**Background**

A consumer toy brand wants a walking toy robot for children of three and over. A contract manufacturer will build it. It sells from a window box, as an armoured fighter with a different weapon on each forearm. A child switches it on, sets it on a table or smooth floor, and watches it march. Switched off, it is posed and played with by hand.

**Goals**

- Walk forward at 30 mm/s or more on a smooth, hard floor, swinging its arms.
- Glow red from the face and play sound effects while switched on, with one on/off control.
- Let the child turn the head at least 25° each way, set the shoulders freely, and bend each elbow from straight through at least 75°.
- Walk for two hours on a set of alkaline cells.

**Constraints**

- Volume: 100,000 a year. This is a cheap toy, so cost matters in every piece and every assembly step.
- Size: no more than 240 mm tall and 160 mm wide, to suit the box.
- Mass: no more than 340 g with cells.
- Supply: two AA cells (IEC R6, each up to 14.5 mm across and 50.5 mm long) in series, 3 V. No more than 1.4 W while walking.
- Cells must be reachable only with a tool.
- Toy safety to ASTM F963: a pull of 67 N on head, arms and feet, and a twist of 0.45 N m at neck and elbows. Nothing may come off.
- The ends of the limbs must also take 20 N from the side, and the feet 20 N up or down at the toe.
- Repeated drops from 0.9 m onto a hard floor.
- A child will hold a leg or force an arm while the toy is running. Neither may damage it.
- Indoor use; no sharp points or edges.

The designer's answer:

## What the walk demands

At 340 g the toy weighs 3.3 N; I estimate 296 g, or 2.9 N. Cheapness and the 1.4 W limit point to one small motor for legs and arms. The hard cases are a child's: 67 N on a limb, 20 N across a foot, a leg held while the motor runs.

| Choice | Taken | Rejected, and why |
|---|---|---|
| Gait | Both feet stay down; each rolls forward and locks backward | Lifting a foot: the other must reach under the body's middle. With legs 53 mm apart, the soles would overlap |
| Ankle | Hinged, sole kept level by a parallel link | Fixed: a 6° leg swing over rollers 43 mm apart lifts one by 43 × sin 6° = 4.5 mm |
| Motors | One | Two at 0.4 A draw 2.4 W |
| Reduction | Crown wheel and spurs, about 60% efficient | Worm, about 35%: 0.7 × 100 × 0.35 = 25 mN m, under the 34 needed |
| Cells | Side by side in the back | One in each leg: two screwed doors, and leads across moving hips |

## Stride and speed

The hips stand 120 mm high and the ankles 95 mm below them. A crank pin of 2.7 mm throw works in a slotted lever, 25.7 mm from the hip. Swing is asin(2.7/25.7) = 6.0° each way, so the stride is 2 × 95 × sin 6.0° = 20 mm. The cranks are opposed, so the body gains up to 40 mm a turn.

The 16-tooth ratchets let a 10 mm tyre creep back up to 31.4/16 = 2 mm before locking. That leaves about 36 mm a turn. At 70 rpm this is 42 mm/s before slip.

## Torque from cell to foot

An FA-130 motor gives about 0.7 mN m at 7,000 rpm. The train is 32/8 × 40/8 × 45/9 = 100, hence 70 rpm and 0.7 × 100 × 0.6 = 42 mN m.

Against that:

- **Feet.** They part by about 20 mm per radian of crank. If the rolling foot drags like a rubber block, 0.7 × 1.45 N = 1.0 N, it takes 20 mN m.
- **Arms.** Allow 30 g at 60 mm, 18 mN m at each shoulder. Through a 10 mm lever and the 2.7 mm eccentric this is at most 7 mN m an arm.

The total is about 34 mN m.

The motor's can is 25 mm long, with 9.4 mm of shaft. It can't lie across a pelvis 23.6 mm wide, so it stands upright and the crown wheel turns the drive through 90°. The can is 20.1 mm across and the pelvis 20.6 mm inside, so the gear case is open at its sides there.

## When a child holds a leg

Stalled at 1.5 A, the motor would put about 0.7 × 1.5/0.4 × 60 = 158 mN m on the crank. That is 14 N on the last wheel's teeth, at 11.25 mm radius. A toothed clutch on the crankshaft slips at about 60 mN m, which keeps the load near 5 N. Its spring gives about 2 N/mm × 3.8 mm, nearly 8 N. The motor keeps turning. A resettable fuse on the sound board is to cover a true stall; it isn't in the model yet.

Ribs in the torso stop each leg lever at 6.4°, just past its stroke. In mid-stride a forced leg slips the clutch and then bears on them, which limits what the crank pin takes. At either end of the stride, a push back toward the middle runs through the crank's axis and can't slip the clutch: 20 N at the foot puts 20 × 95/25.7 = 74 N on the pin. Crank, lever and bearings must be worked out for this before release.

Each arm is clamped to its driven hub by an O-ring of 5 × 1.5 mm, squeezed by a fifth. It should slip at about 60 mN m, well above the 18 mN m of the arm's weight. The same ring holds each elbow.

## Pulls and side loads

- **Head.** A neck flange of 19.2 mm sits under a 16.2 mm hole. The neck's thinnest ring, 14.6 over 11.6 mm, carries 67/62 = 1.1 MPa.
- **Arm.** The hub's 12.4 mm barrel steps down behind a 10.2 mm hole in the torso. A cap with one screw holds the arm on the hub. Its 4.8 mm of full thread sees 67/(π × 2.3 × 4.8) = 1.9 MPa; acetal shears at about 50.
- **Foot sideways.** 20 N × 114.5 mm = 2,290 N mm. A 3 mm hip rod taking it alone sees 2,290/2.65 = 864 MPa. Mild steel would bend; hard-drawn spring wire, with a strength of about 1,600 MPa, won't.
- **Toe.** 20 N × 37.5 mm over the link's 10 mm offset is 75 N. The 4 × 7 mm shank buckles at 110 N even if its ends are taken as hinged.
- **Gun barrel.** 20 N × 12.6 mm on a 4.2 mm rod is about 35 MPa. That leaves ABS almost nothing, so the gun is polycarbonate, which yields at about 60 MPa.

## Pieces, materials and processes

At 100,000 a year, steel moulds pay for every plastic piece, and one stroke gives shape, detail and bosses.

| Pieces | Material | Process | What it asks of the shape |
|---|---|---|---|
| Torso, head, limbs, feet, gear case | ABS | Injection moulding | Halves with walls mostly 1.3 to 1.8 mm, about 1° draft, 3° at long shut-offs |
| Saw, fist, battery door, pipes, silver trim | ABS | Injection moulding; trim sprayed | Blunt saw tips |
| Gun, visor | Polycarbonate | Injection moulding | Visor tinted red |
| Gears, clutch collar, cranks, levers, links, hubs and their caps, rollers, pawls | Acetal | Injection moulding | Gate stubs kept off running faces |
| Tyres | Rubber | Pressed | Bore 6.4 mm, stretched on |
| Crankshaft, ankle and link pins | 23MnB4 steel | Cold heading, nickel plated | Hexagon with one low flat, so each crank fits at one angle |
| Axles, gear shafts | C10C steel | Cut from wire, nickel plated | Plain, 2 mm |
| Hip rods | Spring steel | Cut from wire | Chamfered ends |
| Clutch and cell springs | Spring steel | Coiled | Cell springs plated for solder |
| Battery contacts | Phosphor bronze | Stamped, nickel plated | Flat, with barbs |
| Two circuit boards | FR4 | Etched, soldered | Held in slots |

Limbs part left from right, torso and head front from back, feet top from bottom. Most surface detail then draws straight out of the mould.

Bought: motor, slide switch, 20 mm loudspeaker, O-rings, connectors, capacitor, a washer that keeps the door's screw captive, and 32 tapping screws, all 2.3 × 8 mm.

## Leads

No wire enters a limb. Two pass through the hollow neck with a bend that takes the head's turn. Supply and motor plugs are of different series, so they can't be swapped. The lamp and loudspeaker plugs match, but the loudspeaker is plugged in earlier, with the gear case. A loop in the supply lead lets the back stand 50 mm off while it is plugged in.

## Assembly and service

1. Build feet, legs, forearms and arms as closed units.
2. Lay shafts, wheels, motor, clutch, loudspeaker and sound board in the right half of the gear case, and screw on the left.
3. Press on the left crank, pass the hip rods, and slide legs and arms on. Stub trunnions hold the arms until the torso is shut.
4. Lower works and head into the torso front, plug in, and close the back with four screws.
5. Add pipes, trim and door. The buyer fits the cells.

The door has one captive screw. To open the torso, take the pipes off first; they hide one of its screws.

## Check against the brief

| Target | Verdict |
|---|---|
| 240 × 160 mm | Met with the arms down, as packed: 215 tall, 140 wide |
| 340 g | Met by estimate: 296 g |
| 30 mm/s | 42 mm/s before slip; to be tested |
| Arm swing, light, sound, one switch | Swing and switch met: hubs swing 35° in all. Lamp and sound chip aren't in the model yet; to be chosen and added to the boards |
| Head 25°, elbows 75°, free shoulders | Met: 30°, 90°, endless slip |
| 1.4 W | 3 V × (0.40 + 0.014 + 0.045 A) = 1.38 W at rated load, a thin margin; to be tested |
| Two hours | About 1.5 Ah/0.46 A = 3 h; to be tested |
| Two AA cells, tool access | Met: bay 29.6 mm wide for 2 × 14.5 = 29 mm, 54.4 mm between contacts for a 50.5 mm cell and its spring, screwed door |
| 67 N pull, 20 N on limbs | The cases worked above hold on paper; all to be tested, as are the pull on a foot and a push on it from behind |
| 0.45 N m twist | Stops see about 40 N at the neck and 55 N at an elbow; to be tested |
| Drops | To be tested |
| Held leg, forced arm | Clutch and rings slip, but not the clutch at the ends of the stride: open until the crank is worked out; torques to be tested |
| 100,000 a year | Suits the processes |
| Cheap | Not costed; pieces and assembly steps to be priced before moulds are ordered |
| No sharp points or edges | Saw tips rounded; to be tested |

Trade-offs I accept:

- The cells sit 9 mm behind the rear axles. A skid under each heel, 0.4 mm off the floor, catches a backward tip.
- With bearing play taken up, the spur gears' contact ratio falls to about 1.18.
- The gun arm's elbow tongue sees about 27 MPa under the side load if its two halves slide on each other; ABS yields at about 40.
- The lamp dims as the cells run down.

design.py (build123d, millimetres) builds the pieces and their assembly, and ends with product, the parts list, where each made piece names the folder of its shop programs. Its other words: bodies: what moves as one, the first standing still; joins: how the copies of a body hold; joints: a tree, each at 0 in the pose drawn; stops: copies that meet at the end of a range; loops: pins that close a linkage; couples: gears, screws, belts and cables; followers: pushed along until they touch; rolls: how it runs on the floor; cables: drawn only; order: each copy with the way it comes from, and how far; show: about six seconds of the product at work; along: threaded on before the wire is fixed; yearly: how many are made in a year; spec: the ratings, loads, sizes and flows of such a product; drives: what moves each axis; tools: tool points with their payload. Part 1 of 4:

FILE: design.py
"""Battery walking toy robot. z is up, the robot faces -y, and its own left is +x."""
import math
from bisect import bisect
from functools import cache
from itertools import accumulate

from build123d import *


# An outline is a list of corners (a, b) or (a, b, corner radius). A row of a sculpted body is
# (place along it, one edge, the other edge, height over the parting, fullness: 2 an ellipse, 4 nearly square).

# ---- Mouldings and their screws
WALL, DRAFT, BOSS_DRAFT = 1.8, 1, 0.6
COVE, SHUT_OFF = 0.8, 3  # radius in the corners of a shell; draft of an edge where cavity and core shut on each other
GATE_WELL_D, GATE_WELL_DEEP = 1.3, 0.5  # it takes a gate's vestige at a face that runs or seats
SCREW_D, SCREW_L, SCREW_HEAD_D, SCREW_HEAD_H = 2.3, 8, 4.4, 1.9  # pan-head screw for plastics
PILOT_D, CLEAR_D, BOSS_D, WELL_D, WELL_TUBE_D = 1.9, 2.5, 4.6, 4.8, 7.2
SEAT, SPIGOT = 2.6, 1  # screw seat behind the parting; boss beyond it
PEG_D, PEG_L, LEAD_IN = 2, 2.5, 0.3
PLAY, CLOSE_PLAY = 0.2, 0.15  # running fits on the diameter; the closer one on steel pins
GRIP = 0.02  # a knurled pin's seat is this much under its size, and the knurl's crests bite 0.15 more
GLUE_GAP = 0.1  # a side
LINE_W, LINE_DEEP = 0.4, 0.25  # panel lines

# ---- Axes
LEG_X, ARM_X = 26.5, 50.5
HIP_Y, HIP_Z, ANKLE_Z = -3, 120, 25
LINK_BACK, LINK_DROP = 10, 6  # parallel link, from the hip and the ankle
CRANK_Z, CRANK_R = 145.5, 2.7
SHOULDER_Z, UPPER_ARM = 165.5, 30
HIP_SWING, HUB_SWING = 6.4, (-16.5, 18.7)  # the crank sets the stroke; the hips' stops lie just beyond it
NECK_Y, NECK_TURN = -3, 30
LEFT, RIGHT = 1, -1
ARM_RAISED = {LEFT: 34, RIGHT: 6}  # forward of plumb
ELBOW_BENT = {LEFT: 61, RIGHT: 43}
ELBOW_RANGE = (0, 90)  # from straight

# ---- Legs: halves parted at x = 0, outlines in (y, z), heights from the floor with the leg plumb
SHIN_ROWS = [(14, -31, 19.4, 16, 2.6), (24, -27, 20.4, 15, 2.7), (32, -23.5, 19.6, 14, 2.7), (39, -20.5, 16.4, 12.6, 2.6), (46, -18, 14, 11.3, 2.5),
             (57, -15, 12.5, 10.3, 2.6), (70, -14, 11.5, 9.6, 2.8)]
OUTER_THIGH_ROWS = [(83, -14, 11.5, 9.8, 2.8), (96, -16.3, 13, 10.2, 2.8), (106, -17, 14, 10.4, 2.7), (127, -17, 14, 10.3, 2.6)]
INNER_THIGH_ROWS = [(83, -14, 11.5, 11, 2.8), (96, -16.3, 13, 13.6, 3), (106, -17, 14, 14.2, 3.2), (127, -17, 14, 14.2, 3.4)]
THIGH_DOME = 15
CUFF_LINE = [(-36, 8), (-36, 36), (-21, 33.4, 20), (-11, 26.5, 20), (3, 16.5, 9), (14, 21, 12), (24, 27), (24, 8)]
CUFF_AT = 9  # how far from the seam the cuff's leaning edge lies on that line
THIGH_PANEL_ROWS = [(84, -15.5, -6, 5.5, 6), (90, -17.5, -6, 6.2, 6), (98, -18.6, -6, 7, 6), (105, -18.8, -6, 7, 6), (112, -17.6, -6, 5.4, 6), (118, -14.6, -6, 3, 5), (122, -10.6, -6, 1.5, 4)]
THIGH_LINE, THIGH_PANEL_LINES = [(9.6, 96), (4.6, 87.6), (0, 77)], [[(-21, z), (-15, z)] for z in (89.6, 105.4)]
THIGH_STUDS, THIGH_STUD_D, THIGH_STUD_SPAN = [(-18.2, 102), (-17.6, 94.4)], 4, (2.6, 8.8)
HIP_CAP_AT, HIP_CAP_D, HIP_CAP_TOP = (-1.5, 111), 11, 11.3
GUARD = [(-23, 80.5), (-24.4, 72, 30), (-22.8, 61, 30), (-19.6, 54.6), (-15.5, 54.8), (-1, 62.6), (-1, 72), (-17, 80.5)]
GUARD_HIGH, GUARD_FLARE, GUARD_VEE = 10.9, 4, 10  # the sides spread toward the shin
GUARD_CAP, GUARD_CAP_HIGH = [(-22, 78), (-20.4, 85.5), (-12, 84), (-6, 79), (-6, 74), (-14, 72)], 8.9
GUARD_LINE, SHIN_TAB_LINE, SHIN_TAB_NOTCH = [(-4, 63), (-16, 56.6), (-23, 56.6)], [(-19, 56.6), (-21.6, 54), (-27, 54)], (1.8, -23.9, 61.8)  # the notch: half width, back, floor
TEE = [(-3, 62), (2.7, 62), (2.7, 73.5), (6.5, 75), (6.5, 79.6), (-3, 79.6)]  # in (x, z)
TEE_PROUD, TEE_RIVET = 0.7, (4.6, 76.8)
SHIN_TAB = [(45.6, -18.4, 5), (52, -24.8, 6.8), (61.4, -25.6, 4.4), (63.2, -23.4, 4)]  # z, front, half width
SHIN_TAB_ROOM = [(48, -17.6, 3.4), (52.8, -22.5, 4.8), (60.4, -23.2, 2.8)]
KNEE_AT, KNEE_ROOT_D, KNEE_D, KNEE_HIGH, KNEE_DISH_D, KNEE_RIBS = (1.8, 67.5), 21, 14, 16.2, 9.4, (25, 115, 205, 295)
CALF_TILT, CALF_AT = 19, (0, 45)
CALF_ROWS = [(-9, -4, 15, 11, 2.6), (-3, -6, 20.6, 14, 2.6), (3, -6, 22.8, 14.6, 2.6), (15, -3, 22.4, 14.4, 2.5)]
CALF_DOME = 9
CALF_BANDS = [[(-7.2, -4, 14, 11.6, 2.8), (-5.6, -7, 19.6, 14.6, 2.7), (-1.8, -7, 22.2, 15.4, 2.7), (-0.6, -5, 20.4, 13.4, 2.7)],
              [(-0.9, -5, 20.4, 13.1, 2.7), (0.5, -7, 23.2, 15.6, 2.7), (4.4, -7, 23.8, 15.6, 2.7), (5.8, -4, 21.4, 13.4, 2.7)]]
CALF_SCOOPS, CALF_SCOOP, CALF_SCOOP_SLOPE = [(0, 48, 15.5), (1.8, 42.2, 15.7)], [(-10.5, -2.5), (0.8, -2.5), (0.8, 2.5), (-10.5, 2.5)], 22
ANKLE_PLATE = [(-9.5, 30, 1.5), (2.5, 18.6, 3), (7.5, 24, 8), (5.5, 37.4, 1.5)]
ANKLE_PLATE_HIGH, ANKLE_BOSS_HIGH = 15.4, 16.8
KNEE_SCREW, ANKLE_SCREW, THIGH_SCREW = (-9.5, 79.5), (-11.4, 32.2), (-6, 101)
LEVER_SEAT, LEVER_SEAT_Z = 11.7, 106.5  # flat for the lever
KEY_W, KEY_DEPTH, LEVER_SCREW_DROP = 6.2, 6, 8  # the lever's oblong key, from the hip down to its screw
ROD_D, ROD_POINT, PIN_D, PIN_L, PIN_KNURL_L = 3, 0.6, 2, 17.6, 1.6

# ---- Feet: upper and sole parted at FOOT_SEAM, plans in (x, y), profiles in (y, z)
FOOT_SEAM, SOLE_Z, AXLE_Z = 5.5, 1, 4.5  # the feet hang 0.5 higher at the ends of the stride
FOOT_PLAN = [(0, -41.5, 22), (12.5, -37, 8), (17.2, -20, 60), (17.2, -8, 60), (16, 12)]
FOOT_PROFILE = [(-48, -4), (-48, 10.4), (-27, 11.6, 60), (-3, 18.6), (20, 18.6), (20, -4)]
INSTEP_PLAN = [(0, -40, 16), (9.4, -37, 7), (14.8, -22, 50), (15.8, -8, 50), (14.6, 10)]
INSTEP_DIMPLE = [(11.6, -25, 0.8), (14, -24.4, 0.8), (14.6, -13, 0.5), (13, -13, 0.5)]
INSTEP_RIVET = (11.6, -19.4)
INSTEP_PROFILE = [(-48, -4), (-48, 11), (-19, 26.8), (20, 26.8), (20, -4)]
TOE_PANEL = [(4.4, -34.6), (4, -31), (2.4, -28.6)]
HEEL_PLAN = [(17.3, 9), (17, 27.5, 10)]
SKID_W, SKID_Y, SKID_GAP = 12, (25.4, 27.3), 0.4  # under the heel: it catches the robot before it tips back
HEEL_CROWN = [(0, 0), (8, 0.5), (12, 1.5), (17, 4)]  # height over the seam, and how far the sides have drawn in
HEEL_PROFILE = [(0, -4), (0, 12), (9.5, 17), (12.5, 22.5), (17, 22.5), (26, 14), (31, 4), (31, -4)]
SHIN_SWEEP = [(-24, 40), (-22, 32), (-11.5, 24.4, 20), (3, 14.2, 11), (15, 19, 12), (25, 24), (25, 40)]  # room for the cuff
ARCH, ARCH_X = [(-11, -3), (-6, 9, 10), (1, 13, 10), (9, 13), (9.9, -3)], 14.3
SOLE_ARCH, SOLE_KEEL_X, SOLE_ARCH_Z = [(-11, 0), (-6, 4), (5, 4), (7.4, 0)], 5, 3.4
TOE_X, TOE_PROFILE = 13.5, [(0, -17.5), (1.4, -17.5), (2.8, -20.5, 12), (4.9, -30, 25), (4.7, -35), (4.3, -35.2), (4.7, -35.6), (4.3, -39.6, 0.6), (3.2, -39.8), (3.1, -41), (2.3, -41.1), (2.2, -42.3, 0.6), (0, -42.3)]
ANKLE_PLAN = [(0, -20.2, 12), (9.6, -15.5, 6), (10, 2, 10), (8, 12)]
ANKLE_PROFILE = [(-26, -4), (-26, 33.5), (-16.6, 33.5), (-15, 25.4), (-8, 24), (-6.6, 21.6), (0.8, 21.6), (2.6, 24), (16, 24), (16, -4)]
ANKLE_ROOF = [(-26, -4), (-26, 23.6), (-9.1, 22.4, 1.6), (-7.6, 19.8, 0.4), (1.7, 19.8, 0.4), (3.5, 22.2, 1.6), (16, 22.2), (16, -4)]  # of the room under it
ANKLE_TAB = [(3.3, -20.2), (3.3, -16)]
LUG_IN, LUG_OUT, LUG_R = 1.6, 4.6, 2.8  # ankle lugs
FOOT_SCREWS = [((0, -13), 15), ((0, 0), 15)]
ROLLERS_Y, TYRE_D, TYRE_W, TYRE_RIBS = (-30, 13), 10, 13.6, 6
ROLLER_W, ROLLER_D, TYRE_BORE, AXLE_L = 18.6, 7, 6.4, 22  # the tyre is stretched on
RATCHET_TEETH, RATCHET_D, RATCHET_ROOT_D, RATCHET_W = 16, 9, 7.6, 2.3
ROLLER_GATE = (2.5, 0)  # on the ratchet's face
PAWL_BACK, PAWL_AT, PAWL_HUB_D = 8, 42, 3.2  # pivot behind the axle; angle at which the tip lies on the ratchet
PAWL_WEIGHT, PAWL_TAIL, PAWL_LIFT = [(-1, -0.4), (1, 0.6), (-2.2, 5, 0.6), (-3.9, 3.8, 0.6)], (2.4, 0.5), 16  # the tail's length and radius; it stops the lift
SOLE_WALL = 1.6

# ---- Torso: front and rear parted at y = 0. Outlines in (x, z), profiles in (y, z), rows (z, half width, depth, fullness)
CHEST_ROWS = [(143.5, 22.5, 17.5, 3), (148, 27, 20, 3), (153, 30, 22, 3), (160, 30.5, 24.5, 2.8), (167, 30, 26, 2.5), (173, 27.5, 22.8, 2.5), (178, 23, 17.5, 2.5), (181, 18, 12.5, 2.5)]
BACK_ROWS = [(143.5, 22.5, 13.5, 3), (148, 27, 16, 3), (153, 30, 18, 3), (160, 30.5, 19, 2.8), (167, 30, 19, 2.5), (173, 27.5, 17, 2.5), (178, 23, 13.5, 2.5), (181, 18, 10, 2.5)]
FLANK, FLANK_DEPTH = [(19, 144.5), (26, 146), (31.3, 151.5), (31.3, 164)], {"front": 15.5, "rear": 11}
WAIST_ROWS = [(131, 21.5, 17.6, 3.4), (137, 22, 18, 3.4), (148, 24.8, 19.4, 3.2)]
REAR_WAIST_ROWS = [(131, 21.5, 13, 3.4), (137, 22, 13.2, 3.4), (148, 24.8, 14.6, 3.2)]
# Shield sections from the middle out: x and z at the seam, x and z at the lip, depth of the lip, depth of the back
SHIELD_MIDDLE = [(-17, 187, -10.5, 154.6, 35.9, 22), (0, 189, 0, 153.6, 37.2, 22.5), (17, 187, 10.5, 154.6, 35.9, 22)]
SHIELD_SIDE = [SHIELD_MIDDLE[2], (22.5, 185, 17.5, 156.6, 32.4, 21.5), (28, 182, 24.6, 160.2, 27.4, 21), (31.8, 178.4, 31.6, 165, 19.6, 19)]
SHIELD_CURVE = {"front": [(0.38, 0.03), (0.85, 0.42)], "rear": [(0.75, 0.02), (0.98, 0.15)]}  # parts of the depth and of the drop
COLLAR = [(0, 170.4, 16), (11.5, 172.6, 9), (15.6, 184), (16.8, 193)]
STUD_AT, STUD_D, STUD_TIP, STUD_FLUTES = (24, 176.6), 7.6, 21.6, 10
SCOOP_TO = (19.2, 168.6)
VENT_AT, VENT_YAW, VENT_SLOPE, VENT_L, VENT_W, VENT_RIM, VENT_RIBS = (20.6, -23.2, 152.2), 22, 26, 19, 8, 1.2, 4
VENT_TRIM, VENT_TRIM_DEPTH = [(24, 148.4), (26.2, 146.5), (31, 151.8), (31, 163.4), (28.8, 161.8), (28.8, 153)], 17.2
GRILLE = [(10.3, 130), (11, 157)]
GRILLE_PROFILE = [(5, 128), (-24.8, 128), (-26.2, 138, 40), (-29.5, 147, 40), (-35, 158), (5, 158)]
GRILLE_X, SLOT_Z, SLOT_PITCH, SLOT_H, SLOTS = 8.7, 134.6, 2.3, 1.1, 8
NICHE, NICHE_EYE, GRILLE_RIM, GRILLE_RIM_HIGH = [(2.7, 133.6), (2.9, 145.4, 2.6)], (0, 142.4), 1, 0.5
BELT, BELT_DEPTH = [(10, 116.6), (21.5, 118.8), (23.6, 124), (23.6, 131.6), (21.6, 134.2)], 24.6
REAR_BELT, REAR_BELT_DEPTH = [(23.6, 124), (23.6, 131.6), (21.6, 134.2)], 15.6
THIGH_ARCH, THIGH_ARCH_X = [(4, 114.6), (-19.4, 116.1), (-18.6, 120.5, 10), (-9, 127.4, 14), (4, 128.8)], 11.85
BELT_PLATE = [(10.6, 118.8), (20, 121, 0.8), (20, 130.2, 2.4), (10.6, 130.2)]
BELT_RIBS, BELT_RIVET = [((13, 122), (15.6, 127.2)), ((16.2, 122.6), (18.4, 127))], (12.2, 128.2)
PELVIS, PELVIS_DEPTH, PELVIS_WALL = [(11.8, 97.4, 1.5), (11.8, 129)], {"front": 22, "rear": 20}, 1.5
CODPIECE = [(10.6, 97.8), (10.6, 130.5), (7, 133.6)]
CODPIECE_PROFILE = [(5, 90), (-20, 90), (-20, 95.6), (-29.3, 102), (-29.3, 140), (5, 140)]
CODPIECE_LINES = [[(0, 100), (0, 110)], [(5, 100.2), (5, 102), (6.6, 108.4), (11, 108.4)]]
BUCKLE_W, BUCKLE_Z, BUCKLE_RIM, BUCKLE_RIBS = 9.8, (113.6, 131), 1.7, (119.6, 122, 124.4, 126.8, 129.2)
BUCKLE_PROFILE = [(0, 108), (-32.4, 108), (-33, 122), (-34, 126), (-33.2, 136), (0, 136)]
BUCKLE_SEAT, BUCKLE_T, BUCKLE_GATE, VENT_SEAT = 30.7, 1.3, (0, 122), 1.2
NECK_D, JOURNAL_D, HUB_RIB_X, HUB_RIB_COVE = 16, 10, 13.6, 0.4
HUB_D, HUB_STEP_X = 12.4, 29.1  # the shoulder hub's step lies behind the torso's wall
HIP_STOP = (13.2, 14.8, 140, 146)  # x and z of the ribs that the leg levers meet when a leg is forced
TORSO_SCREWS = [((21, 176), 12), ((-21, 176), 12), ((19.4, 132.2), 16), ((-19.4, 132.2), 16)]
# Battery box for two AA cells (IEC R6: 14.5 x 50.5 at most)
CELL_D, CELL_L, CELL_X, CELL_Y = 14.3, 50.3, 7.35, 22.3
BAY_W, BAY_Z, BAY_FLOOR, BOX_WALL, BOX_TOP, DOOR_T = 29.6, (120, 175), 15, 1.4, 31.4, 1.6
BAY_COVE = 0.5  # round the floor of the bay
DOOR_SCREW, DOOR_TAB_W, DOOR_TAB_T, DOOR_EAR_W, DOOR_LEDGE = (0, 115.2), 8, 1.3, 7.4, 0.6
DOOR_BOSS_D, DOOR_SINK = 6.6, 2  # the screw's head lies flush
CONTACT_T, CONTACT_W, CONTACT_TAG_W, CONTACT_BARB = 0.3, 9, 2.4, 0.25
CELL_SPRING_WIRE, CELL_SPRING_D, CELL_SPRING_COILS, CELL_SPRING_FREE = 0.45, 4.8, 3, 7.4  # 3 to 6 N over the cells' lengths
SWITCH_Z, SWITCH_L, SWITCH_W, SWITCH_H, SWITCH_TRAVEL, SWITCH_PIN_PITCH = 105, 12.7, 6.9, 8, 4, 4.7  # slide switch in the seat of the pelvis
PIPE_X, PIPE_Y, PIPE_PITCH, PIPE_D, PIPE_TOP, PIPE_BEND_R = 27.2, 29, 7.3, 5, 200.5, 4.5
PIPE_BLOCK_W, PIPE_BLOCK_T, PIPE_BLOCK_Z = 16.6, 12, (151, 181, 186)
PIPE_PEG, PIPE_SCREW = (23.5, 159), (23.5, 167)  # the pipes come off for the torso screw under them

# ---- Head: front and rear parted through the neck's axis; as the torso
SKULL_ROWS, SKULL_DOME = [(185.4, 11, 10.5, 2.4), (192, 11.4, 12, 2.3), (198, 11.3, 12.4, 2.2), (210.4, 11.3, 12.4, 2)], 10.5
BROW_ROWS = [(194.6, 11.8, 16.6, 2), (199, 12.2, 16.8, 2), (201.6, 12.1, 14.4, 2), (204, 12, 9, 2)]
CREST_ROWS = [(194.2, 7, 2.2, 17.7), (199, 9.8, 3.8, 18.3), (203.6, 9.2, 3.5, 16.6), (207, 6.2, 3.1, 14.4), (210, 4.6, 2.7, 11.8), (213, 2.8, 1.7, 8.6), (215, 0.8, 0.5, 5)]  # z, half widths at the seam and of the face, depth
SKULL_BAND = (4, 0.6)  # over the back of the skull: half width, proud
CREST_BACK = 1.05  # the crest runs back to the seam
BROW_RIVETS = [(6.4, 199.6), (8.4, 198.6), (6, 197.4)]
JEWEL, JEWEL_AT, JEWEL_LEAN = [(1.3, -4.4), (2.9, 0.4), (0, 5.4)], (0, -17.2, 201.4), 21
JAW = [(182.5, 15.4, 3.8, 7.6, 8), (186, 16, 4.2, 9, 9.4), (192.4, 16.3, 4.4, 9.6, 9.6)]  # z, depth and half width of the mouth, half width and depth of the cheek
CHEEK_RIBS = [((5.4, 190.2), (7, 190.4)), ((5.4, 189), (7, 189.2)), ((5.4, 187.8), (7, 188)), ((5.6, 184.8), (8.4, 187))]
VISOR = [(0, 191.6), (4.6, 192.2), (7.8, 192.6), (7.8, 195.6), (0, 194.4)]
VISOR_PLAN = [(0, -15.4, 6), (5, -13.6, 6), (7.9, -10.2), (7.9, -8.4), (6.2, -8.4), (4.2, -12.2, 4), (0, -13.8, 4)]
MASK = [(3.8, 183), (4.3, 190.4), (2.4, 192.2), (0, 191.6)]
MASK_PEG, CHIN = (0, 187.5), [(1.6, 182.4), (1.6, 185.4)]
EAR, EAR_DEPTH = [(8.6, 185.2), (13.3, 185.2), (13.3, 193), (12.6, 194.4), (8.6, 194.4)], 7.4
TEMPLE, TEMPLE_DEPTH = [(9, 185), (13.6, 185), (13.6, 196), (12.4, 199.4), (9, 199.4)], 2.6
EAR_STUD_AT, EAR_STUD_D, EAR_STUD_TIP = (10.4, 190), 4, 10.4
NAPE_ROWS = [(185.2, 11.8, 13.6, 2.3), (190, 12.4, 15, 2.3), (192.6, 11.9, 13.4, 2.3), (196.4, 12.6, 15, 2.3), (198.6, 11.8, 13, 2.3), (202.6, 12.1, 14, 2.3), (204, 11.4, 12.4, 2.2)]
NECK_OUTER_D, NECK_RING_D, NECK_Z, NECK_BORE = 20, 22.6, 181.1, 11.6
HEAD_SCREW, HEAD_PEG, NECK_LUG = ((0, 203), 11), (11.7, 195.4), (2.5, 11.6)
WIRE_GRIP, WIRE_PINCH = (3, 4.4, 187.6), 0.7  # place and width of the notches that grip the lamp's wires
O_RING_ID, O_RING_CORD, O_RING_Z = 14.6, 1, 180  # as fitted, squeezed by a fifth in the torso
BOARD_W, BOARD_H, BOARD_T, BOARD_Z, WIRE_PAD = 14, 9, 1.6, 193.6, (3.8, -2.5)  # lamp board

# ---- Upper arms: halves parted at x = 0, drawn about the shoulder with the arm plumb; outlines in (y, z)
BULB_R, CAP_R = 16, 16.6
ARM_PROFILE = [(11.8, -10.8), (11, -13.4), (10.9, -17.6), (9.4, -17.8), (8.6, -38)]  # radius and z below the bulb
OUTER_CAP = [(0, -13, 6), (9.2, -9.6, 8), (15.6, 9.6), (15.6, 18)]
INNER_CAP = [(0, 9.6, 40), (17, 7.2), (17, 18)]
CAP_RIVETS, CUFF_WINDOWS, CUFF_WINDOW_Z = [(-3.2, -7.6), (3.2, -7.6)], [(-12, -8.8), (-6.6, -1.2), (1.2, 6.6), (8.8, 12)], (-16.2, -14)
POD, POD_OUT, POD_IN, POD_SLATS, POD_SLAT_PITCH = [(6.2, -1.2, 5), (6.2, 19.8, 5)], 19.6, 9.4, 6, 2.7
SHOULDER_COLLAR_D, SHOULDER_NECK_D, SHOULDER_FACE = 18, 15, 18.4
ARM_END = [(-18, 25), (-18, -20), (-9.6, -26.5), (-4.4, -35, 4), (5, -36, 4), (9.6, -27), (18, -20), (18, 25)]
TONGUE_T, TONGUE_R, ELBOW_BOSS_D, ELBOW_SEAT = 6, 4.5, 5, 5.4
TONGUE_ROOT = {LEFT: [(10, TONGUE_R), (14, -2), (8, -12), (-TONGUE_R, -9)], RIGHT: [(12, TONGUE_R), (12, -5.4), (-TONGUE_R, -5.4)]}
SHOULDER_SCREW = (6, 9.5)
SLEEVE_D, SLEEVE_FLOOR = 12.8, 7.4  # the hub's journal reaches 11 into the arm, and takes its side loads
HUB_SPIGOT_D, RING_GAP = 5, 1.2  # the friction rings are squeezed by a fifth
CAP_D, CAP_T, CAP_FLATS, CAP_KEY_H = 9.4, 2.4, 3.8, 1  # keyed on the spigot, so that the arm can't undo its screw
# ---- Forearms, about the elbow: outlines in (ahead along the forearm, up)
SAW_AT, DRUM_R, DRUM_HIGH, DRUM_RIBS = (37, -10.8), 14, 10.6, range(-90, 91, 20)
SAW_ARM = [(-4.5, -24.8, 8.9), (37, -24.8), (37, 2.4), (20, 6, 24), (9.4, 1.6, 8), (5.4, -6.8), (-4.5, -6.8, 8.9)]
SAW_ARM_HIGH, SAW_HUB_D, SAW_DISH_D = 9.6, 16, 10.6
SAW_COVER = [(6.6, -6.6), (12.6, -7.2), (16, -10.4), (26.6, -11.6), (26.4, -4, 9), (31.4, 0.4), (19, 4.6, 14), (9.6, 0, 6)]
SAW_PLATE = [(-3.6, -23.8, 7.8), (37, -23.8), (37, -17), (28.6, -12.4), (15.4, -11.8), (12, -8.6), (-3.6, -7.8, 7.8)]
SAW_PLATE_LINE = [(10, -15.6), (16.6, -15.8), (19.2, -18.4), (33.4, -19), (34.6, -20.2)]
SAW_LOUVRES, SAW_RIVETS, SAW_ARM_SCREW = (20, 23.1, 26.2), [(7.6, -14), (12, -18), (14.8, -17.8), (13.8, -21.4), (34.6, -21.4)], (2.6, -15.8)
SAW_R, SAW_T, SAW_SUNK, SAW_TEETH, SAW_GULLET_R, SAW_TURNED = 21, 3, 0.4, 6, 13.6, 4
GUN_ARM = [(9.4, 9.2), (12.6, 12), (26, 12.8, 16), (33.6, 9.6), (33.6, -5), (27, -7.6, 12), (13, -7.6), (9.4, -4)]
GUN_ARM_HIGH, GUN_ARM_RIBS, GUN_ARM_LINE, GUN_ARM_SCREWS = 10.2, (13.6, 15.4, 17.2), [(27, 10), (27, 14)], [(16.6, 3), (25.8, 3)]
GUN_BARRELS, BARREL_SPAN, BARREL_D = (10.2, -3.6), (20, 49), 4.2
GUN_BODY = [(11.4, -5.8), (13, 9.6), (15, 12.4), (18, 12.4), (20, 14), (28, 14), (30, 12.4), (36.4, 12.4, 1), (36.4, -5.8, 1), (19.6, -5.8), (18.6, -7.8), (13.4, -7.8)]  # it backs the barrels well past their grooves
GUN_PEGS, GUN_HOSES = [(19.6, 8.2), (19.6, -2.6), (29.4, 7.4), (29.4, -2)], [(5.8, 19, 32.6), (3, 20, 33.2), (0.2, 19, 31.6)]
GUN_PIPES = [[(14.2, 8.6), (13.8, 5.6), (19.4, 5.8)], [(13.8, 3.8), (16.6, 4)], [(13.6, -0.4), (15.6, -0.6)], [(16.8, 1.8), (20.4, 3)], [(15, 10.4), (20.4, 10.2)], [(14, -3.6), (20.4, -3.6)],
             [(17.4, 11.2), (20.4, 13.2), (27.4, 13.2)]]
GUN_COILS = (15.6, 16.8, 18)
FIST_ROWS = [(-6.8, 34.8, 48.6, 7, 3), (-5.4, 34, 50.2, 8.2, 3), (-3.2, 34, 50.6, 8.5, 3), (-2.6, 34, 50.1, 8.1, 3), (-2, 34, 51, 8.8, 3), (1, 34, 51.2, 9, 3), (1.6, 34, 50.7, 8.5, 3),
             (2.2, 34, 51.5, 9.1, 3), (5.2, 34, 51.6, 9.2, 3), (5.8, 34, 51, 8.7, 3), (6.4, 34, 51.7, 9.2, 3), (8.6, 34, 51.4, 9, 3), (10, 34.4, 50, 7.8, 3)]  # four fingers, one over the other
THUMB = [(34.6, 6, 1), (41, 6.6, 1), (41, 11.4, 1), (34.6, 10.8, 1)]
THUMB_TIP = [(41.2, 6.6, 1), (48, 7, 2), (48, 10.8, 2), (41.2, 11.2, 1)]
FIST_SOCKET = (40.6, 46, 2.3)
BOSS_RIB_T, BOSS_RIB_EDGE = 1.2, 0.5  # a rib ties each boss of the gun arm to its top and bottom wall
WRIST, WRIST_HIGH = (-0.5, 5.5), 2.8

# ---- Drive: motor, 8:32 crown, 8:40, 9:45, clutch, cranks, levers and links
MODULE, PINION_TEETH, CROWN_TEETH, MIDDLE_TEETH, LAST_PINION_TEETH, OUTPUT_TEETH = 0.5, 8, 32, 40, 9, 45
PINION_TOOTH, WHEEL_TOOTH = (0.4, 0.9, 1.35, 0.04), (-0.4, 1, 1.4, 0.13)  # shift, addendum and dedendum in modules; backlash
CLOSE_IN = 0.15  # the centres are this much short; load opens them by the bearings' play, 0.25 at most, and the contact ratio is then 1.18
CROWN_AT, CROWN_HUB_D, CROWN_FLOAT, MOTOR_FACE_Z, MOTOR_PINION_L = (-12.5, 139.4), 3.8, 0.05, 127.6, 7  # the crown wheel lies on its thrust face
CROWN_D = 16.8  # the gate's vestige on this rim clears the middle wheel's pinion
CROWN_TOOTH = [(7.4, 0.18, 10), (8.3, 0.1, 22)]  # a face gear's tooth at its inner and outer end: radius, thinning of each flank, flank angle
MOTOR_D, MOTOR_FLATS, MOTOR_L, MOTOR_CAP, MOTOR_SHAFT_L = 20.1, 15.1, 25, 5, 9.4  # FA-130
MOTOR_BOSS, MOTOR_REAR_BOSS, MOTOR_TAGS, MOTOR_TAG_X = (6.15, 1.7), (10, 2.3), 3, 6.6  # the bosses across and high
CASE_IN, CASE_WALL, CASE_TOP, CASE_FRONT, CASE_BACK = 7.6, 1.3, 173, 10.4, 11.6
CASE_COVE, CASE_EAR_ROOT = CASE_WALL / 2, 155
CASE_DECK = [(CASE_BACK, 159), (-2.4, 159), (-7.4, 164), (-13, 164)]  # the roof over the wheels; the side walls rise past it as ears
CASE_EAR = [(-CASE_FRONT, CASE_TOP, 0.5), (-CASE_FRONT, 168.4), CASE_DECK[2]]  # the front edge of an ear, clear of the loudspeaker's cup
CASE_SCREWS, CASE_WEB = [(1, 127.4), (1.4, 109.6), (-7.2, 165)], 5.2
TRUNNION_D, TRUNNION_END = 8, 20  # on the ears: they carry the shoulder hubs until the torso is shut
WHEEL_W, MIDDLE_X, OUTPUT_X, CLUTCH_R, CLUTCH_TEETH, CLUTCH_RISE = 2.5, -7.1, -0.6, 4.2, 8, 0.7
MIDDLE_GATE = (4.6, 0)  # on the middle wheel's web
SPRING_WIRE, SPRING_D, SPRING_COILS, SPRING_FREE = 0.6, 6.6, 3, 9.5  # 7.7 N seated, 9.2 N on the teeth's tips: the clutch holds 50 and slips at 60 mN m
CRANKSHAFT_AF, CRANKSHAFT_KEY, CRANKSHAFT_L = 3, 0.4, 22  # a hexagon with one flat set lower: each crank goes on at one angle only
CRANK_PRESS, CRANK_SWELL = 0.09, 0.05  # the press holds the cranks against the clutch spring; their journals are moulded small by what it spreads them
NOSE_D, NOSE_X, CRANK_HUB_D, ECCENTRIC_D, CRANK_PIN_D, HUB_PIN_D = 5.2, 4, 6.8, 12.4, 5, 3  # the clutch collar stops on the right crank's nose
LEVER_X, LEVER_T, LEVER_W, LEVER_TOP_W = 12.3, 2.5, 18, 12.5
LEVER_JOURNAL_D, LEVER_FLANGE_D, LEVER_FLANGE_T = 5.6, 10, 1  # the flange lies behind the wall of the pelvis
LINK_T, LINK_EYE_D, LINK_SHANK, LINK_EDGES = 2.6, 6, 4, (-5.4, 1.6)  # the shank lies ahead of its eyes, clear of the back of the knee; it buckles at 250 N
LINK_HUB_D, LINK_HUB_L, LINK_FUNNEL_D = 5.8, 8.4, 5  # the plumb leg's guide keeps the hub within 1.5 of the rod, whose point finds the funnel from there
ARM_LEVER, ARM_LINK_T, ARM_LINK_W = 10, 1.8, 4.4
HIP_ROD_L, ROD_GAP = 62, 3.8
BRIDGE_W, BRIDGE_FOOT, CONTACT_TOP = 31, 17, 28

# ---- Sound: the loudspeaker shuts the gear case, which is its box; its cone plays into the chest, and out through the grille
SPEAKER_D, SPEAKER_H, SPEAKER_RIM, SPEAKER_RIM_H, SPEAKER_TRAY, SPEAKER_FLOOR, SPEAKER_CUP, SPEAKER_VENT = 20, 4, 1.6, 0.5, 2, 14.6, 10, 1.6
SPEAKER_TILT, SPEAKER_OUT, SPEAKER_UP = 45, 15.2, 1.5  # its face, from the middle wheel's axis
SOUND_W, SOUND_L, SOUND_T, SOUND_Y, SOUND_Z = 15, 14, 1, 3.6, 161.4  # sound board, between the ears of the gear case
# Two-pole connectors: pitch, width, front and back from the pins, height of the socket and with its plug, pin, hole
POWER, SIGNAL = (2, 5.9, -1.7, 2.8, 6, 8, 0.5, 0.75), (1.25, 4.25, -2.05, 1.15, 4.2, 5.7, 0.3, 0.5)  # JST PH, Molex PicoBlade
DRIVE = (2.5, 7.5, -1.6, 2.2, 6, 8.1, 0.64, 1)  # JST EH: the motor's lead and the supply's don't fit each other's socket
SOCKETS = {"supply": (POWER, (-3.3, 3.7)), "motor": (DRIVE, (2.8, -4.6)), "lamp": (SIGNAL, (2.8, 4.6)), "speaker": (SIGNAL, (-4.1, -4))}  # on the board

# ---- Bought parts and leads
RING_ID, RING_CORD = 5, 1.5  # O-rings at shoulders and elbows: about 28 N and 60 mN m each
RETAINER = (4.4, 0.4)  # across, thick: it keeps the door's screw captive
SWITCH_LEVER, SWITCH_PIN_L = (4, 3, 4), 3.2  # along its travel, across, proud
CAPACITOR, CAPACITOR_LEAD_L, LEAD_D = (4, 1.8), 8, 0.6  # the disc across and thick
TAG_L, TAG_HOLE, TAG_HOLE_D, WIRE_D = 4.4, 3.2, 0.8, 0.9


# ---------------------------------------------------------------- modelling aids
SIDE, FRONT = Plane.YZ, Plane.XZ  # partings: limbs are drawn toward +x, torso and head toward -y
X, Y, Z = Vector(1, 0, 0), Vector(0, 1, 0), Vector(0, 0, 1)


def tan(degrees):
    return math.tan(math.radians(degrees))


def polar(r, degrees, centre=(0, 0)):
    return centre[0] + r * math.cos(math.radians(degrees)), centre[1] + r * math.sin(math.radians(degrees))


def bearing(a, b):
    return math.degrees(math.atan2(b[1] - a[1], b[0] - a[0]))


def flipped(outline):
    return [(-a, *rest) for a, *rest in reversed(outline)]


def both(half):
    """A symmetric outline from its +a half."""
    return [*half, *flipped([p for p in half if p[0]])]


def rect(a0, a1, b0, b1, r=0):
    return [(a0, b0, r), (a1, b0, r), (a1, b1, r), (a0, b1, r)]


def moved(outline, da, db):
    return [(a + da, b + db, *r) for a, b, *r in outline]


def corners(outline):
    """Each corner, anticlockwise, with its radius and the directions in and out."""
    if sum(p[0] * q[1] - p[1] * q[0] for p, q in zip(outline, [*outline[1:], outline[0]])) < 0:
        outline = outline[::-1]
    at = [Vector(*p[:2]) for p in outline]
    return [(p, (*outline[k], 0)[2], (p - at[k - 1]).normalized(), (at[(k + 1) % len(at)] - p).normalized()) for k, p in enumerate(at)]


def inset(outline, by):
    out = []
    for p, r, a, b in corners(outline):
        p += Z.cross(a + b) * (by / (1 + a.dot(b)))
        out.append((p.X, p.Y, r and max(r - math.copysign(1, a.cross(b).Z) * by, 0.25)))
    return out


def figure(outline):
    """The outline as a face, its corners rounded as far as its sides leave room."""
    bends, runs = corners(outline), []
    cuts = [r * tan(a.get_angle(b) / 2) for _, r, a, b in bends]
    room = [0.98 * (bends[k][0] - bends[k - 1][0]).length / max(cuts[k] + cuts[k - 1], 1e-9) for k in range(len(bends))]
    for k, (p, r, a, b) in enumerate(bends):
        half, fits = math.radians(a.get_angle(b)) / 2, min(1, room[k], room[(k + 1) % len(bends)])
        r, cut = r * fits, cuts[k] * fits
        runs.append((p - a * cut, p + (b - a).normalized() * (r / math.cos(half) - r), p + b * cut) if r else (p,))
    edges = []
    for run, following in zip(runs, [*runs[1:], runs[0]]):
        if len(run) == 3:
            edges.append(Edge.make_three_point_arc(*run))
        edges.append(Edge.make_line(run[-1], following[0]))
    return Face(Wire(edges))


def stack(plane, levels):
    """A ruled loft through (height, outline) over a plane."""
    with BuildPart() as part:
        for height, outline in levels:
            with BuildSketch(plane.offset(height)):
                add(figure(outline))
        loft(ruled=True)
    return part.part


def pad(plane, outline, top, base=0, taper=DRAFT, edge=0, wall=0):
    """A drafted pad from base to top, its edge chamfered. With wall: the room inside it, open at the base."""
    level = lambda h, more=0: (h, inset(outline, wall + (h - base) * tan(taper) + more))
    top, edge = top - wall, max(edge - 0.6 * wall, 0)
    return stack(plane, [level(base - bool(wall)), *([level(top - edge), level(top, edge)] if edge else [level(top)])])


def pocket(plane, outline, floor, mouth, taper=DRAFT):
    """The steel that forms a drafted recess; the outline is its floor."""
    return pad(plane, outline, mouth, floor, -taper)


def prism(plane, outline, start, end):
    with BuildPart() as part:
        with BuildSketch(plane.offset(start)):
            add(figure(outline))
        extrude(amount=end - start)
    return part.part


def trimmed(body, plane, profile, wall=0, reach=45):
    """What of a body lies within a profile drawn on a plane."""
    with BuildPart() as part:
        add(body)
        add(prism(plane, inset(profile, wall), -reach, reach), mode=Mode.INTERSECT)
    return part.part


def coved(body, plane, radius=COVE, where=lambda point: True):
    """A body with its creases rounded. Those of its base, which faces the plane, stay sharp, and so do those whose middle isn't where asked."""
    with BuildPart() as part:
        add(body)
        faces = part.faces()
        base = min(faces, key=lambda face: face.center().dot(plane.z_dir)).edges()
        normals = lambda edge: [face.normal_at(edge @ 0.5) for face in faces if edge in face.edges()]
        creased = lambda ways: ways[0].get_angle(ways[-1]) > 10
        fillet([edge for edge in part.edges() if edge not in base and where(edge @ 0.5) and creased(normals(edge))], radius)
    return part.part


def turned(plane, profile, at=(0, 0), arc=360):
    """A profile (radius, height) revolved about a normal of the plane; an arc of 180 lies on its +y side."""
    with BuildPart() as part:
        with BuildSketch(Plane.XZ):
            add(figure(profile))
        revolve(axis=Axis.Z, revolution_arc=arc)
    return plane.location * Pos(*at) * part.part


def post(plane, at, d, start, end, taper=0):
    """A round pin, d across at start, that narrows toward end by the taper."""
    return turned(plane, [(0, start), (d / 2, start), (d / 2 - abs(end - start) * tan(taper), end), (0, end)], at)


def peg(plane, at, d, start, end, taper=DRAFT):
    """A pin that finds its hole: drafted, with a lead-in at its end."""
    r = d / 2 - abs(end - start) * tan(taper)
    return turned(plane, [(0, start), (d / 2, start), (r, end - math.copysign(LEAD_IN, end - start)), (r - LEAD_IN, end), (0, end)], at)


def mouthed(plane, at, d, mouth, floor, lead=LEAD_IN, taper=0):
    """The steel that forms a bore, d across at its mouth, with a lead-in there."""
    way, r = math.copysign(1, floor - mouth), d / 2
    return turned(plane, [(0, mouth - 0.1 * way), (r + lead + 0.1, mouth - 0.1 * way), (r, mouth + lead * way), (r - abs(floor - mouth) * tan(taper), floor), (0, floor)], at)


def bung(plane, at, d, start, end):
    """The steel that forms a round notch in a seam. Its end, outside the piece, is a cone on which the cavity shuts."""
    return turned(plane, [(0, start), (d / 2, start), (d / 2, end), (0, end + math.copysign(d / 4, end - start))], at)


def dome(plane, at, d, start, top):
    """A rivet head or stud."""
    return turned(plane, [(0, start), (d / 2, start), (d / 2 - 0.1, top, min(0.4 * d, 0.9 * (top - start))), (0, top)], at)


def stroke(a, b, width, ends=0.45):
    """The outline of a rib or groove from a to b, with rounded ends."""
    way = (Vector(*b) - Vector(*a)).normalized() * (width / 2)
    across = Z.cross(way)
    return [(p.X, p.Y, ends * width) for p in (Vector(*a) - way - across, Vector(*b) + way - across, Vector(*b) + way + across, Vector(*a) - way + across)]


def scribed(body, plane, lines, floor, start=-0.5):
    """A body with panel lines. They are drawn on a plane, and cut from start outward, down to floor: the body set back by their depth."""
    with BuildPart() as cutter:
        add([prism(plane, stroke(a, b, LINE_W), start, 40) for line in lines for a, b in zip(line, line[1:])])
        add(floor, mode=Mode.SUBTRACT)
    return body - cutter.part


def pair(*bodies):
    """Bodies on the +x side, and their mirror images."""
    return [*bodies, *(body.mirror(Plane.YZ) for body in bodies)]


def eased(rows, count=22):
    """Rows at even steps, on curves that pass through the given ones without overshoot."""
    steps = [math.hypot(b[0] - a[0], max(abs(v - u) for u, v in zip(a[1:4], b[1:4]))) for a, b in zip(rows, rows[1:])]
    rates = [[(v - u) / h for u, v in zip(a, b)] for a, b, h in zip(rows, rows[1:], steps)]
    slopes = [rates[0], *([2 * p * q / (p + q) if p * q > 0 else 0 for p, q in zip(a, b)] for a, b in zip(rates, rates[1:])), rates[-1]]
    run, out = [0, *accumulate(steps)], []
    for i in range(count):
        s = run[-1] * i / (count - 1)
        k = min(bisect(run, s), len(steps)) - 1
        t, h = (s - run[k]) / steps[k], steps[k]
        out.append([(1 - t) ** 2 * ((1 + 2 * t) * a + t * h * p) + t * t * ((3 - 2 * t) * b + (t - 1) * h * q) for a, b, p, q in zip(rows[k], rows[k + 1], slopes[k], slopes[k + 1])])
    return out


def domed(row, depth):
    """Rows that close an end over depth, from its tip inward."""
    s, a0, a1, high, full = row
    mid, half = (a0 + a1) / 2, (a1 - a0) / 2
    return [(s + depth * (1 - math.sqrt(1 - f * f)), mid - half * f, mid + half * f, high * f, full) for f in (0.15, 0.3, 0.45, 0.6, 0.75, 0.87, 0.95, 1)]


def arch(row, place):
    """One section of a half body: a superellipse that leans in from the parting."""
    s, a0, a1, high, full = row
    mid, half, lean = (a0 + a1) / 2, (a1 - a0) / 2, high * tan(2 * DRAFT)
    fine = []
    for k in range(201):
        c, rise = math.cos(k * math.pi / 200), math.sin(k * math.pi / 200) ** (2 / full) if 0 < k < 200 else 0
        fine.append(place(s, mid + (half - lean * rise) * math.copysign(abs(c) ** (2 / full), c), high * rise))
    run = [0, *accumulate((b - a).length for a, b in zip(fine, fine[1:]))]
    spots = [(bisect(run, d := run[-1] * k / 12) - 1, d) for k in range(1, 12)]
    points = [fine[0], *(fine[i] + (fine[i + 1] - fine[i]) * ((d - run[i]) / (run[i + 1] - run[i])) for i, d in spots), fine[-1]]
    ways = [(place(s, -lean, way * high) - place(s, 0, 0)).normalized() * (run[-1] / 12) for way in (1, -1)]
    return Wire([Edge.make_spline(points, ways, parameters=list(range(13)), scale=False), Edge.make_line(fine[-1], fine[0])])


def hull(plane, rows, wall=0, ends=(0, 0), ruled=False):
    """Half a sculpted body over a parting plane, lofted along the plane's y. ends: depths of domes; a flat end gets draft.
    With wall: the room inside it, which reaches 1 past the parting."""
    if wall:
        slope = lambda k, i: (rows[min(k + 1, len(rows) - 1)][i] - rows[max(k - 1, 0)][i]) / (rows[min(k + 1, len(rows) - 1)][0] - rows[max(k - 1, 0)][0])
        thick = lambda k, i: wall * min(math.hypot(1, slope(k, i)), 1.6)
        low, high = rows[0][0] + wall, rows[-1][0] - wall
        rows = [(min(max(r[0], low), high), r[1] + thick(k, 1), r[2] - thick(k, 2), r[3] - thick(k, 3) + 1, r[4])
                for k, r in enumerate(rows) if k in (0, len(rows) - 1) or low + 0.5 < r[0] < high - 0.5]
    first = domed(rows[0], ends[0] - wall) if ends[0] else rows[:1]
    last = domed(rows[-1], wall - ends[1])[::-1] if ends[1] else rows[-1:]
    rows = [*first, *rows[1:-1], *last]
    middle, span = (rows[0][0] + rows[-1][0]) / 2, (rows[-1][0] - rows[0][0]) / 2
    place = lambda s, a, h: plane.from_local_coords((a, s - (s - middle) / span * h * tan(DRAFT), h - bool(wall)))
    return Solid.make_loft([arch(row, place) for row in (rows if ruled else eased(rows))], ruled)


def upright(rows):
    """Rows (z, half width, depth, fullness) of a body that is symmetric from left to right."""
    return [(z, -half, half, depth, full) for z, half, depth, full in rows]


def pilot(plane, at, mouth, floor):
    """The cored hole in which a screw cuts its thread."""
    return post(plane, at, PILOT_D, mouth, floor, BOSS_DRAFT)


def screw_wells(plane, spots):
    """Wells in the outside of a half, down to the screws' seats."""
    return [post(plane, at, WELL_D, SEAT, 40, -BOSS_DRAFT) for at in spots]


def spigots(plane, spots):
    """Bosses that reach past the parting and locate the other half."""
    return [peg(plane, at, BOSS_D, 0.5, -SPIGOT) for at in spots]


def screw_posts(plane, wells=(), bosses=()):
    """What stands in the room of a half: a tube round each well, and a boss for each screw of the other half."""
    return [*(post(plane, at, WELL_TUBE_D, -2, 40, -BOSS_DRAFT) for at in wells), *(post(plane, at, BOSS_D, -2, 40, -BOSS_DRAFT) for at, _ in bosses)]


def screw_holes(plane, wells=(), bosses=()):
    """Counterbored holes in the wells' floors, and pilot holes of the given depths in the bosses."""
    bore = [(0, -1.5), (WELL_D / 2, -1.5), (WELL_D / 2, SPIGOT), (CLEAR_D / 2, SPIGOT), (CLEAR_D / 2, SEAT + 0.2), (0, SEAT + 0.2)]
    return [*(turned(plane, bore, at) for at in wells), *(pilot(plane, at, -1.5, depth) for at, depth in bosses)]


def gate_well(plane, at, face, way=1, taper=20):
    """The dimple for a pin gate's vestige, round the gate or in the seat opposite it. face: its height over the plane; way: where it looks."""
    return post(plane, at, GATE_WELL_D, face - way * GATE_WELL_DEEP, face + way * 0.1, -taper)


def shell(half, *flips):
    """A moulding: the shape of its cavity less that of its core; flips are the planes that mirror it."""
    outside, inside = half
    with BuildPart() as part:
        add(outside)
        add(inside, mode=Mode.SUBTRACT)
        for flip in flips:
            mirror(about=flip, mode=Mode.REPLACE)
    return part.part


# ---------------------------------------------------------------- legs
CALF = Plane((0, *CALF_AT), x_dir=(0, *polar(1, CALF_TILT)), z_dir=X)
LINK_TOP, LINK_FOOT = (HIP_Y + LINK_BACK, HIP_Z - LINK_DROP), (HIP_Y + LINK_BACK, ANKLE_Z - LINK_DROP)
LEVER_LEAN = math.degrees(math.atan2(-HIP_Y, CRANK_Z - HIP_Z))  # the slot points at the crankshaft when the leg is plumb
LEVER_SCREW = polar(LEVER_SCREW_DROP, -90 - LEVER_LEAN, (HIP_Y, HIP_Z))

def knee_guard(wall=0, proud=0):
    sloped = [(-5, -40), (GUARD_HIGH - 23 * tan(GUARD_FLARE), -40), (GUARD_HIGH + 27 * tan(GUARD_FLARE), 10), (-5, 10)]
    vee = [(0, 0), (GUARD_HIGH + 2, (GUARD_HIGH + 2) * tan(GUARD_VEE))]
    levels = [(x - bool(wall) * (x == 0), [(y + (back - proud) * (y < -19), *rest) for y, *rest in inset(GUARD, wall + x * tan(2 * DRAFT))]) for x, back in vee]
    guard = stack(SIDE, levels)
    return trimmed(guard, Plane.XY, sloped, wall, 130)


def shin_tab(rows, start=0, back=-14):
    return stack(Plane.XY, [(z, [(start, front), (half - 0.6, front + 0.3), (half + 0.8, back), (start, back)]) for z, front, half in rows])


def knee_cone(wall=0):
    return turned(SIDE, [(0, -bool(wall)), (KNEE_ROOT_D / 2 + 0.2 - wall, -bool(wall)), (KNEE_ROOT_D / 2 - wall, 6), (KNEE_D / 2 - wall, KNEE_HIGH - 1.3 * wall, 0.5), (0, KNEE_HIGH - 1.3 * wall)], KNEE_AT)


def calf_scoop(y, z, high):
    """The framed end of a calf band: its pad and the recess in it."""
    face = Plane(CALF.location * Pos(*CALF.to_local_coords(Vector(high, y, z))) * Rot(0, -CALF_SCOOP_SLOPE, 0))
    frame = stack(face, [(-4, moved(inset(CALF_SCOOP, -0.5), -1.8, 0)), (0, CALF_SCOOP)])
    return frame, pocket(face, [(-9.2, -1.1), (-2, -1.1, 1), (-2, 1.1, 1), (-9.2, 1.1)], -0.6, 0.5, 30)


def thigh_stud(at):
    (root, tip), r = THIGH_STUD_SPAN, THIGH_STUD_D / 2
    return turned(SIDE, [(0, root), (r, root, 0.85 * r), (r - 0.15, tip, 0.3), (0, tip)], at)


def lever_key(grow=0):
    return stroke((HIP_Y, HIP_Z), LEVER_SCREW, KEY_W + 2 * grow)


def link_path(width):
    """Where the top of the parallel link goes in the thigh over a stride."""
    reach, angle = math.dist((HIP_Y, HIP_Z), LINK_TOP), bearing((HIP_Y, HIP_Z), LINK_TOP)
    return stroke(*(polar(reach, angle + way * HIP_SWING, (HIP_Y, HIP_Z)) for way in (-1, 1)), width, 0.49)


@cache
def leg_skin(inner):
    """Thigh, knee and shin of one half, without its screws."""
    scoops = [calf_scoop(*at) for at in CALF_SCOOPS]
    limb, panel = hull(SIDE, SHIN_ROWS + (INNER_THIGH_ROWS if inner else OUTER_THIGH_ROWS), ends=(0, THIGH_DOME)), hull(SIDE, THIGH_PANEL_ROWS)
    with BuildPart() as leg:
        add(scribed(limb, SIDE, [THIGH_LINE], limb.moved(Pos(-LINE_DEEP, 0, 0)), 2))
        add(scribed(panel, SIDE, THIGH_PANEL_LINES, panel.moved(Pos(0, LINE_DEEP, 0))))
        add([thigh_stud(at) for at in THIGH_STUDS])
        add([pad(SIDE, rect(y, y + 7, z - 1.7, z + 1.7), THIGH_STUD_SPAN[1] - 0.3, 3) for y, z in THIGH_STUDS])
        add(hull(CALF, CALF_ROWS, ends=(0, CALF_DOME)))
        for band in CALF_BANDS:
            add(hull(CALF, band, ruled=True))
        for frame, recess in scoops:
            add(frame)
            add(recess, mode=Mode.SUBTRACT)
        add(pad(SIDE, GUARD_CAP, GUARD_CAP_HIGH, taper=3, edge=0.4))
        add(scribed(knee_guard(), SIDE, [GUARD_LINE], knee_guard(LINE_DEEP), 4))
        add(trimmed(knee_guard(proud=TEE_PROUD), FRONT, TEE))
        add(pad(SIDE, rect(-23.7, -22, TEE_RIVET[1] - 0.7, TEE_RIVET[1] + 0.7, 0.5), TEE_RIVET[0] + 0.7, TEE_RIVET[0] - 0.7))
        add(scribed(shin_tab(SHIN_TAB), SIDE, [SHIN_TAB_LINE], shin_tab([(z, front + LINE_DEEP, half - LINE_DEEP) for z, front, half in SHIN_TAB]), 3))
        add(knee_cone())
        add([pad(SIDE, stroke(polar(KNEE_D / 2 - 2.5, a, KNEE_AT), polar(KNEE_ROOT_D / 2 - 0.5, a, KNEE_AT), 1.4, 0), KNEE_HIGH - 0.5, 0, 1.5)
             & post(SIDE, KNEE_AT, KNEE_ROOT_D + 5, 0, KNEE_HIGH, 18) for a in KNEE_RIBS])
        add(post(SIDE, KNEE_AT, KNEE_DISH_D - 1, KNEE_HIGH - 0.7, KNEE_HIGH + 1, -35), mode=Mode.SUBTRACT)
        add(post(SIDE, KNEE_SCREW, WELL_TUBE_D + 0.4, 2, GUARD_CAP_HIGH + 1.2, 2))
        add(pad(SIDE, ANKLE_PLATE, ANKLE_PLATE_HIGH, 11, 6, 0.4))
        add(pad(SIDE, inset(ANKLE_PLATE, 2.6), ANKLE_BOSS_HIGH, ANKLE_PLATE_HIGH - 0.5, 28))
        if inner:
            add(prism(SIDE, rect(-20, 20, LEVER_SEAT_Z, 130), LEVER_SEAT, 20), mode=Mode.SUBTRACT)
            add(pad(SIDE, lever_key(1.7), LEVER_SEAT, 6))
            add(pocket(SIDE, lever_key(0.02), LEVER_SEAT - KEY_DEPTH, LEVER_SEAT + 1, BOSS_DRAFT), mode=Mode.SUBTRACT)
        else:
            add(turned(SIDE, [(0, 8), (HIP_CAP_D / 2, 8), (HIP_CAP_D / 2 - 1, HIP_CAP_TOP, 1.5), (0, HIP_CAP_TOP)], HIP_CAP_AT))
    return leg.part


@cache
def leg_room(inner):
    """The hollow of one half, open at the cuff, with the seats of its rods and pin."""
    with BuildPart() as room:
        add(hull(SIDE, SHIN_ROWS + (INNER_THIGH_ROWS if inner else OUTER_THIGH_ROWS), WALL, (0, THIGH_DOME)))
        add(hull(CALF, CALF_ROWS, WALL - 0.4, (0, CALF_DOME)))
        add([knee_guard(WALL), knee_cone(WALL), shin_tab(SHIN_TAB_ROOM, -1, -10), pad(SIDE, GUARD_CAP, GUARD_CAP_HIGH, taper=3, wall=WALL)])
        half, back, floor = SHIN_TAB_NOTCH
        add([pad(SIDE, inset(CUFF_LINE, -CUFF_AT * tan(SHUT_OFF)), 18, -1, SHUT_OFF), pad(SIDE, rect(back - 2, back, floor, floor + 1.6), half, -1, SHUT_OFF)])
        ankle = (HIP_Y, ANKLE_Z)
        add(post(SIDE, ankle, PIN_D + 3, LUG_OUT + PLAY, 20, -DRAFT), mode=Mode.SUBTRACT)
        add(post(SIDE, ankle, PIN_D - GRIP, LUG_OUT, PIN_L / 2) if inner else post(SIDE, ankle, PIN_D + PLAY, LUG_OUT, PIN_L / 2 + 2 * PLAY, BOSS_DRAFT))
        if inner:
            add(prism(SIDE, rect(-20, 20, LEVER_SEAT_Z - WALL, 130), LEVER_SEAT - WALL, 20), mode=Mode.SUBTRACT)
            floor = LEVER_SEAT - KEY_DEPTH
            add(pocket(SIDE, lever_key(1.5), floor - WALL, 15), mode=Mode.SUBTRACT)
            add([post(SIDE, at, d, 0, floor + 0.3) for at, d in (((HIP_Y, HIP_Z), ROD_D + PLAY), (LEVER_SCREW, CLEAR_D))])
            add(pocket(SIDE, link_path(LINK_HUB_D + 2.8), LINK_SHANK / 2 + 0.3, 15, BOSS_DRAFT), mode=Mode.SUBTRACT)  # guides the link's hub, and is open toward the rod
            add(pad(SIDE, link_path(LINK_HUB_D + 0.5), LEVER_SEAT + 0.3, 1, DRAFT / 2))
        else:
            rod_end, (y, z) = HIP_ROD_L / 2 - LEG_X + PLAY, LINK_TOP
            add(pad(SIDE, link_path(LINK_HUB_D + 0.6), LINK_HUB_L / 2 + 0.3, -1))
            add([post(SIDE, (HIP_Y, HIP_Z), ROD_D + 3, 0.3, 15, -DRAFT), pocket(SIDE, rect(y - 4, 16, z - 0.6, z + 0.6), rod_end, 15)], mode=Mode.SUBTRACT)
            add(mouthed(SIDE, (HIP_Y, HIP_Z), ROD_D + PLAY + 0.05, 0.3, rod_end + PLAY, taper=BOSS_DRAFT))
    return room.part


@cache
def leg_half(side, inner):
    """Outside and inside of a half. Both knee screws go in from the robot's right, the others from between the legs."""
    depths = {KNEE_SCREW: 8, ANKLE_SCREW: 11, THIGH_SCREW: 8}
    wells = [KNEE_SCREW] * (inner == (side == LEFT)) + [ANKLE_SCREW, THIGH_SCREW] * inner
    bosses = [(at, depth) for at, depth in depths.items() if at not in wells]
    with BuildPart() as outside:
        add(leg_skin(inner))
        add(screw_wells(SIDE, wells), mode=Mode.SUBTRACT)
        add(spigots(SIDE, [at for at, _ in bosses]))
    with BuildPart() as inside:
        add(leg_room(inner))
        add(screw_posts(SIDE, wells, bosses), mode=Mode.SUBTRACT)
        add(screw_holes(SIDE, wells, bosses))
    return outside.part, inside.part


def make_left_leg_outer():
    return shell(leg_half(LEFT, inner=False))


def make_left_leg_inner():
    return shell(leg_half(LEFT, inner=True), SIDE)


def make_right_leg_outer():
    return shell(leg_half(RIGHT, inner=False), SIDE)


def make_right_leg_inner():
    return shell(leg_half(RIGHT, inner=True))


# ---------------------------------------------------------------- feet
UP = Plane.XY.offset(FOOT_SEAM)
DOWN = Plane((0, 0, FOOT_SEAM), x_dir=-X, z_dir=-Z)


def toe_pod(plane, profile):
    """Half of a toe cylinder on the +x side, over the seam of the foot."""
    return turned(Plane((TOE_X, 0, FOOT_SEAM), x_dir=plane.z_dir.cross(Y), z_dir=Y), profile, arc=180)


def toe_room(plane):
    return toe_pod(plane, [(0, -24), (1, -24), (3.1, -29, 8), (2.9, -38), (0, -38)]).moved(Location(plane.z_dir * -0.3))


def foot_tiers(wall=0):
    """Toe, instep, heel and ankle block. With wall: the room in them, its corners rounded."""
    toe = trimmed(pad(UP, both(FOOT_PLAN), 18, taper=5, wall=wall), SIDE, FOOT_PROFILE, wall)
    instep = trimmed(pad(UP, both(INSTEP_PLAN), 22, 2, 17, wall=wall), SIDE, INSTEP_PROFILE, wall)
    heel = trimmed(stack(UP, [(h - bool(wall) * (h == 0), inset(both(HEEL_PLAN), wall + lean)) for h, lean in HEEL_CROWN]), SIDE, HEEL_PROFILE, wall)
    cuff = prism(SIDE, inset(SHIN_SWEEP, -wall), -20, 20)
    ankle = trimmed(pad(UP, both(ANKLE_PLAN), 30, 4, wall=wall), SIDE, ANKLE_ROOF if wall else ANKLE_PROFILE)
    toe, instep, heel = toe - cuff, instep - cuff, heel - cuff
    if wall:
        toe, instep, ankle = coved(toe, UP), coved(instep, UP), coved(ankle, UP)
        heel = coved(heel, UP, where=lambda point: abs(point.X) < 1 and point.Z > HEEL_PROFILE[2][1])  # its ridge
    with BuildPart() as tiers:
        add([toe, instep, heel, ankle])
    return tiers.part


def arch_cut():
    """The hollow in the side of the foot, ahead of the heel."""
    lean = tan(3 * DRAFT) * 20
    return trimmed(prism(FRONT, [(ARCH_X - lean / 2, -4), (19, -4), (17.4, 16), (ARCH_X + lean / 2, 16)], -20, 20), SIDE, ARCH)


def axle_walls(plane):
    """Walls in both halves that carry the axles and the pawls."""
    return [pad(plane, rect(a, a + 3, y - 3, y + PAWL_BACK + 4.4), 25, -2, -BOSS_DRAFT) for y in ROLLERS_Y for a in (ROLLER_W / 2 + 0.3, -ROLLER_W / 2 - 3.3)]
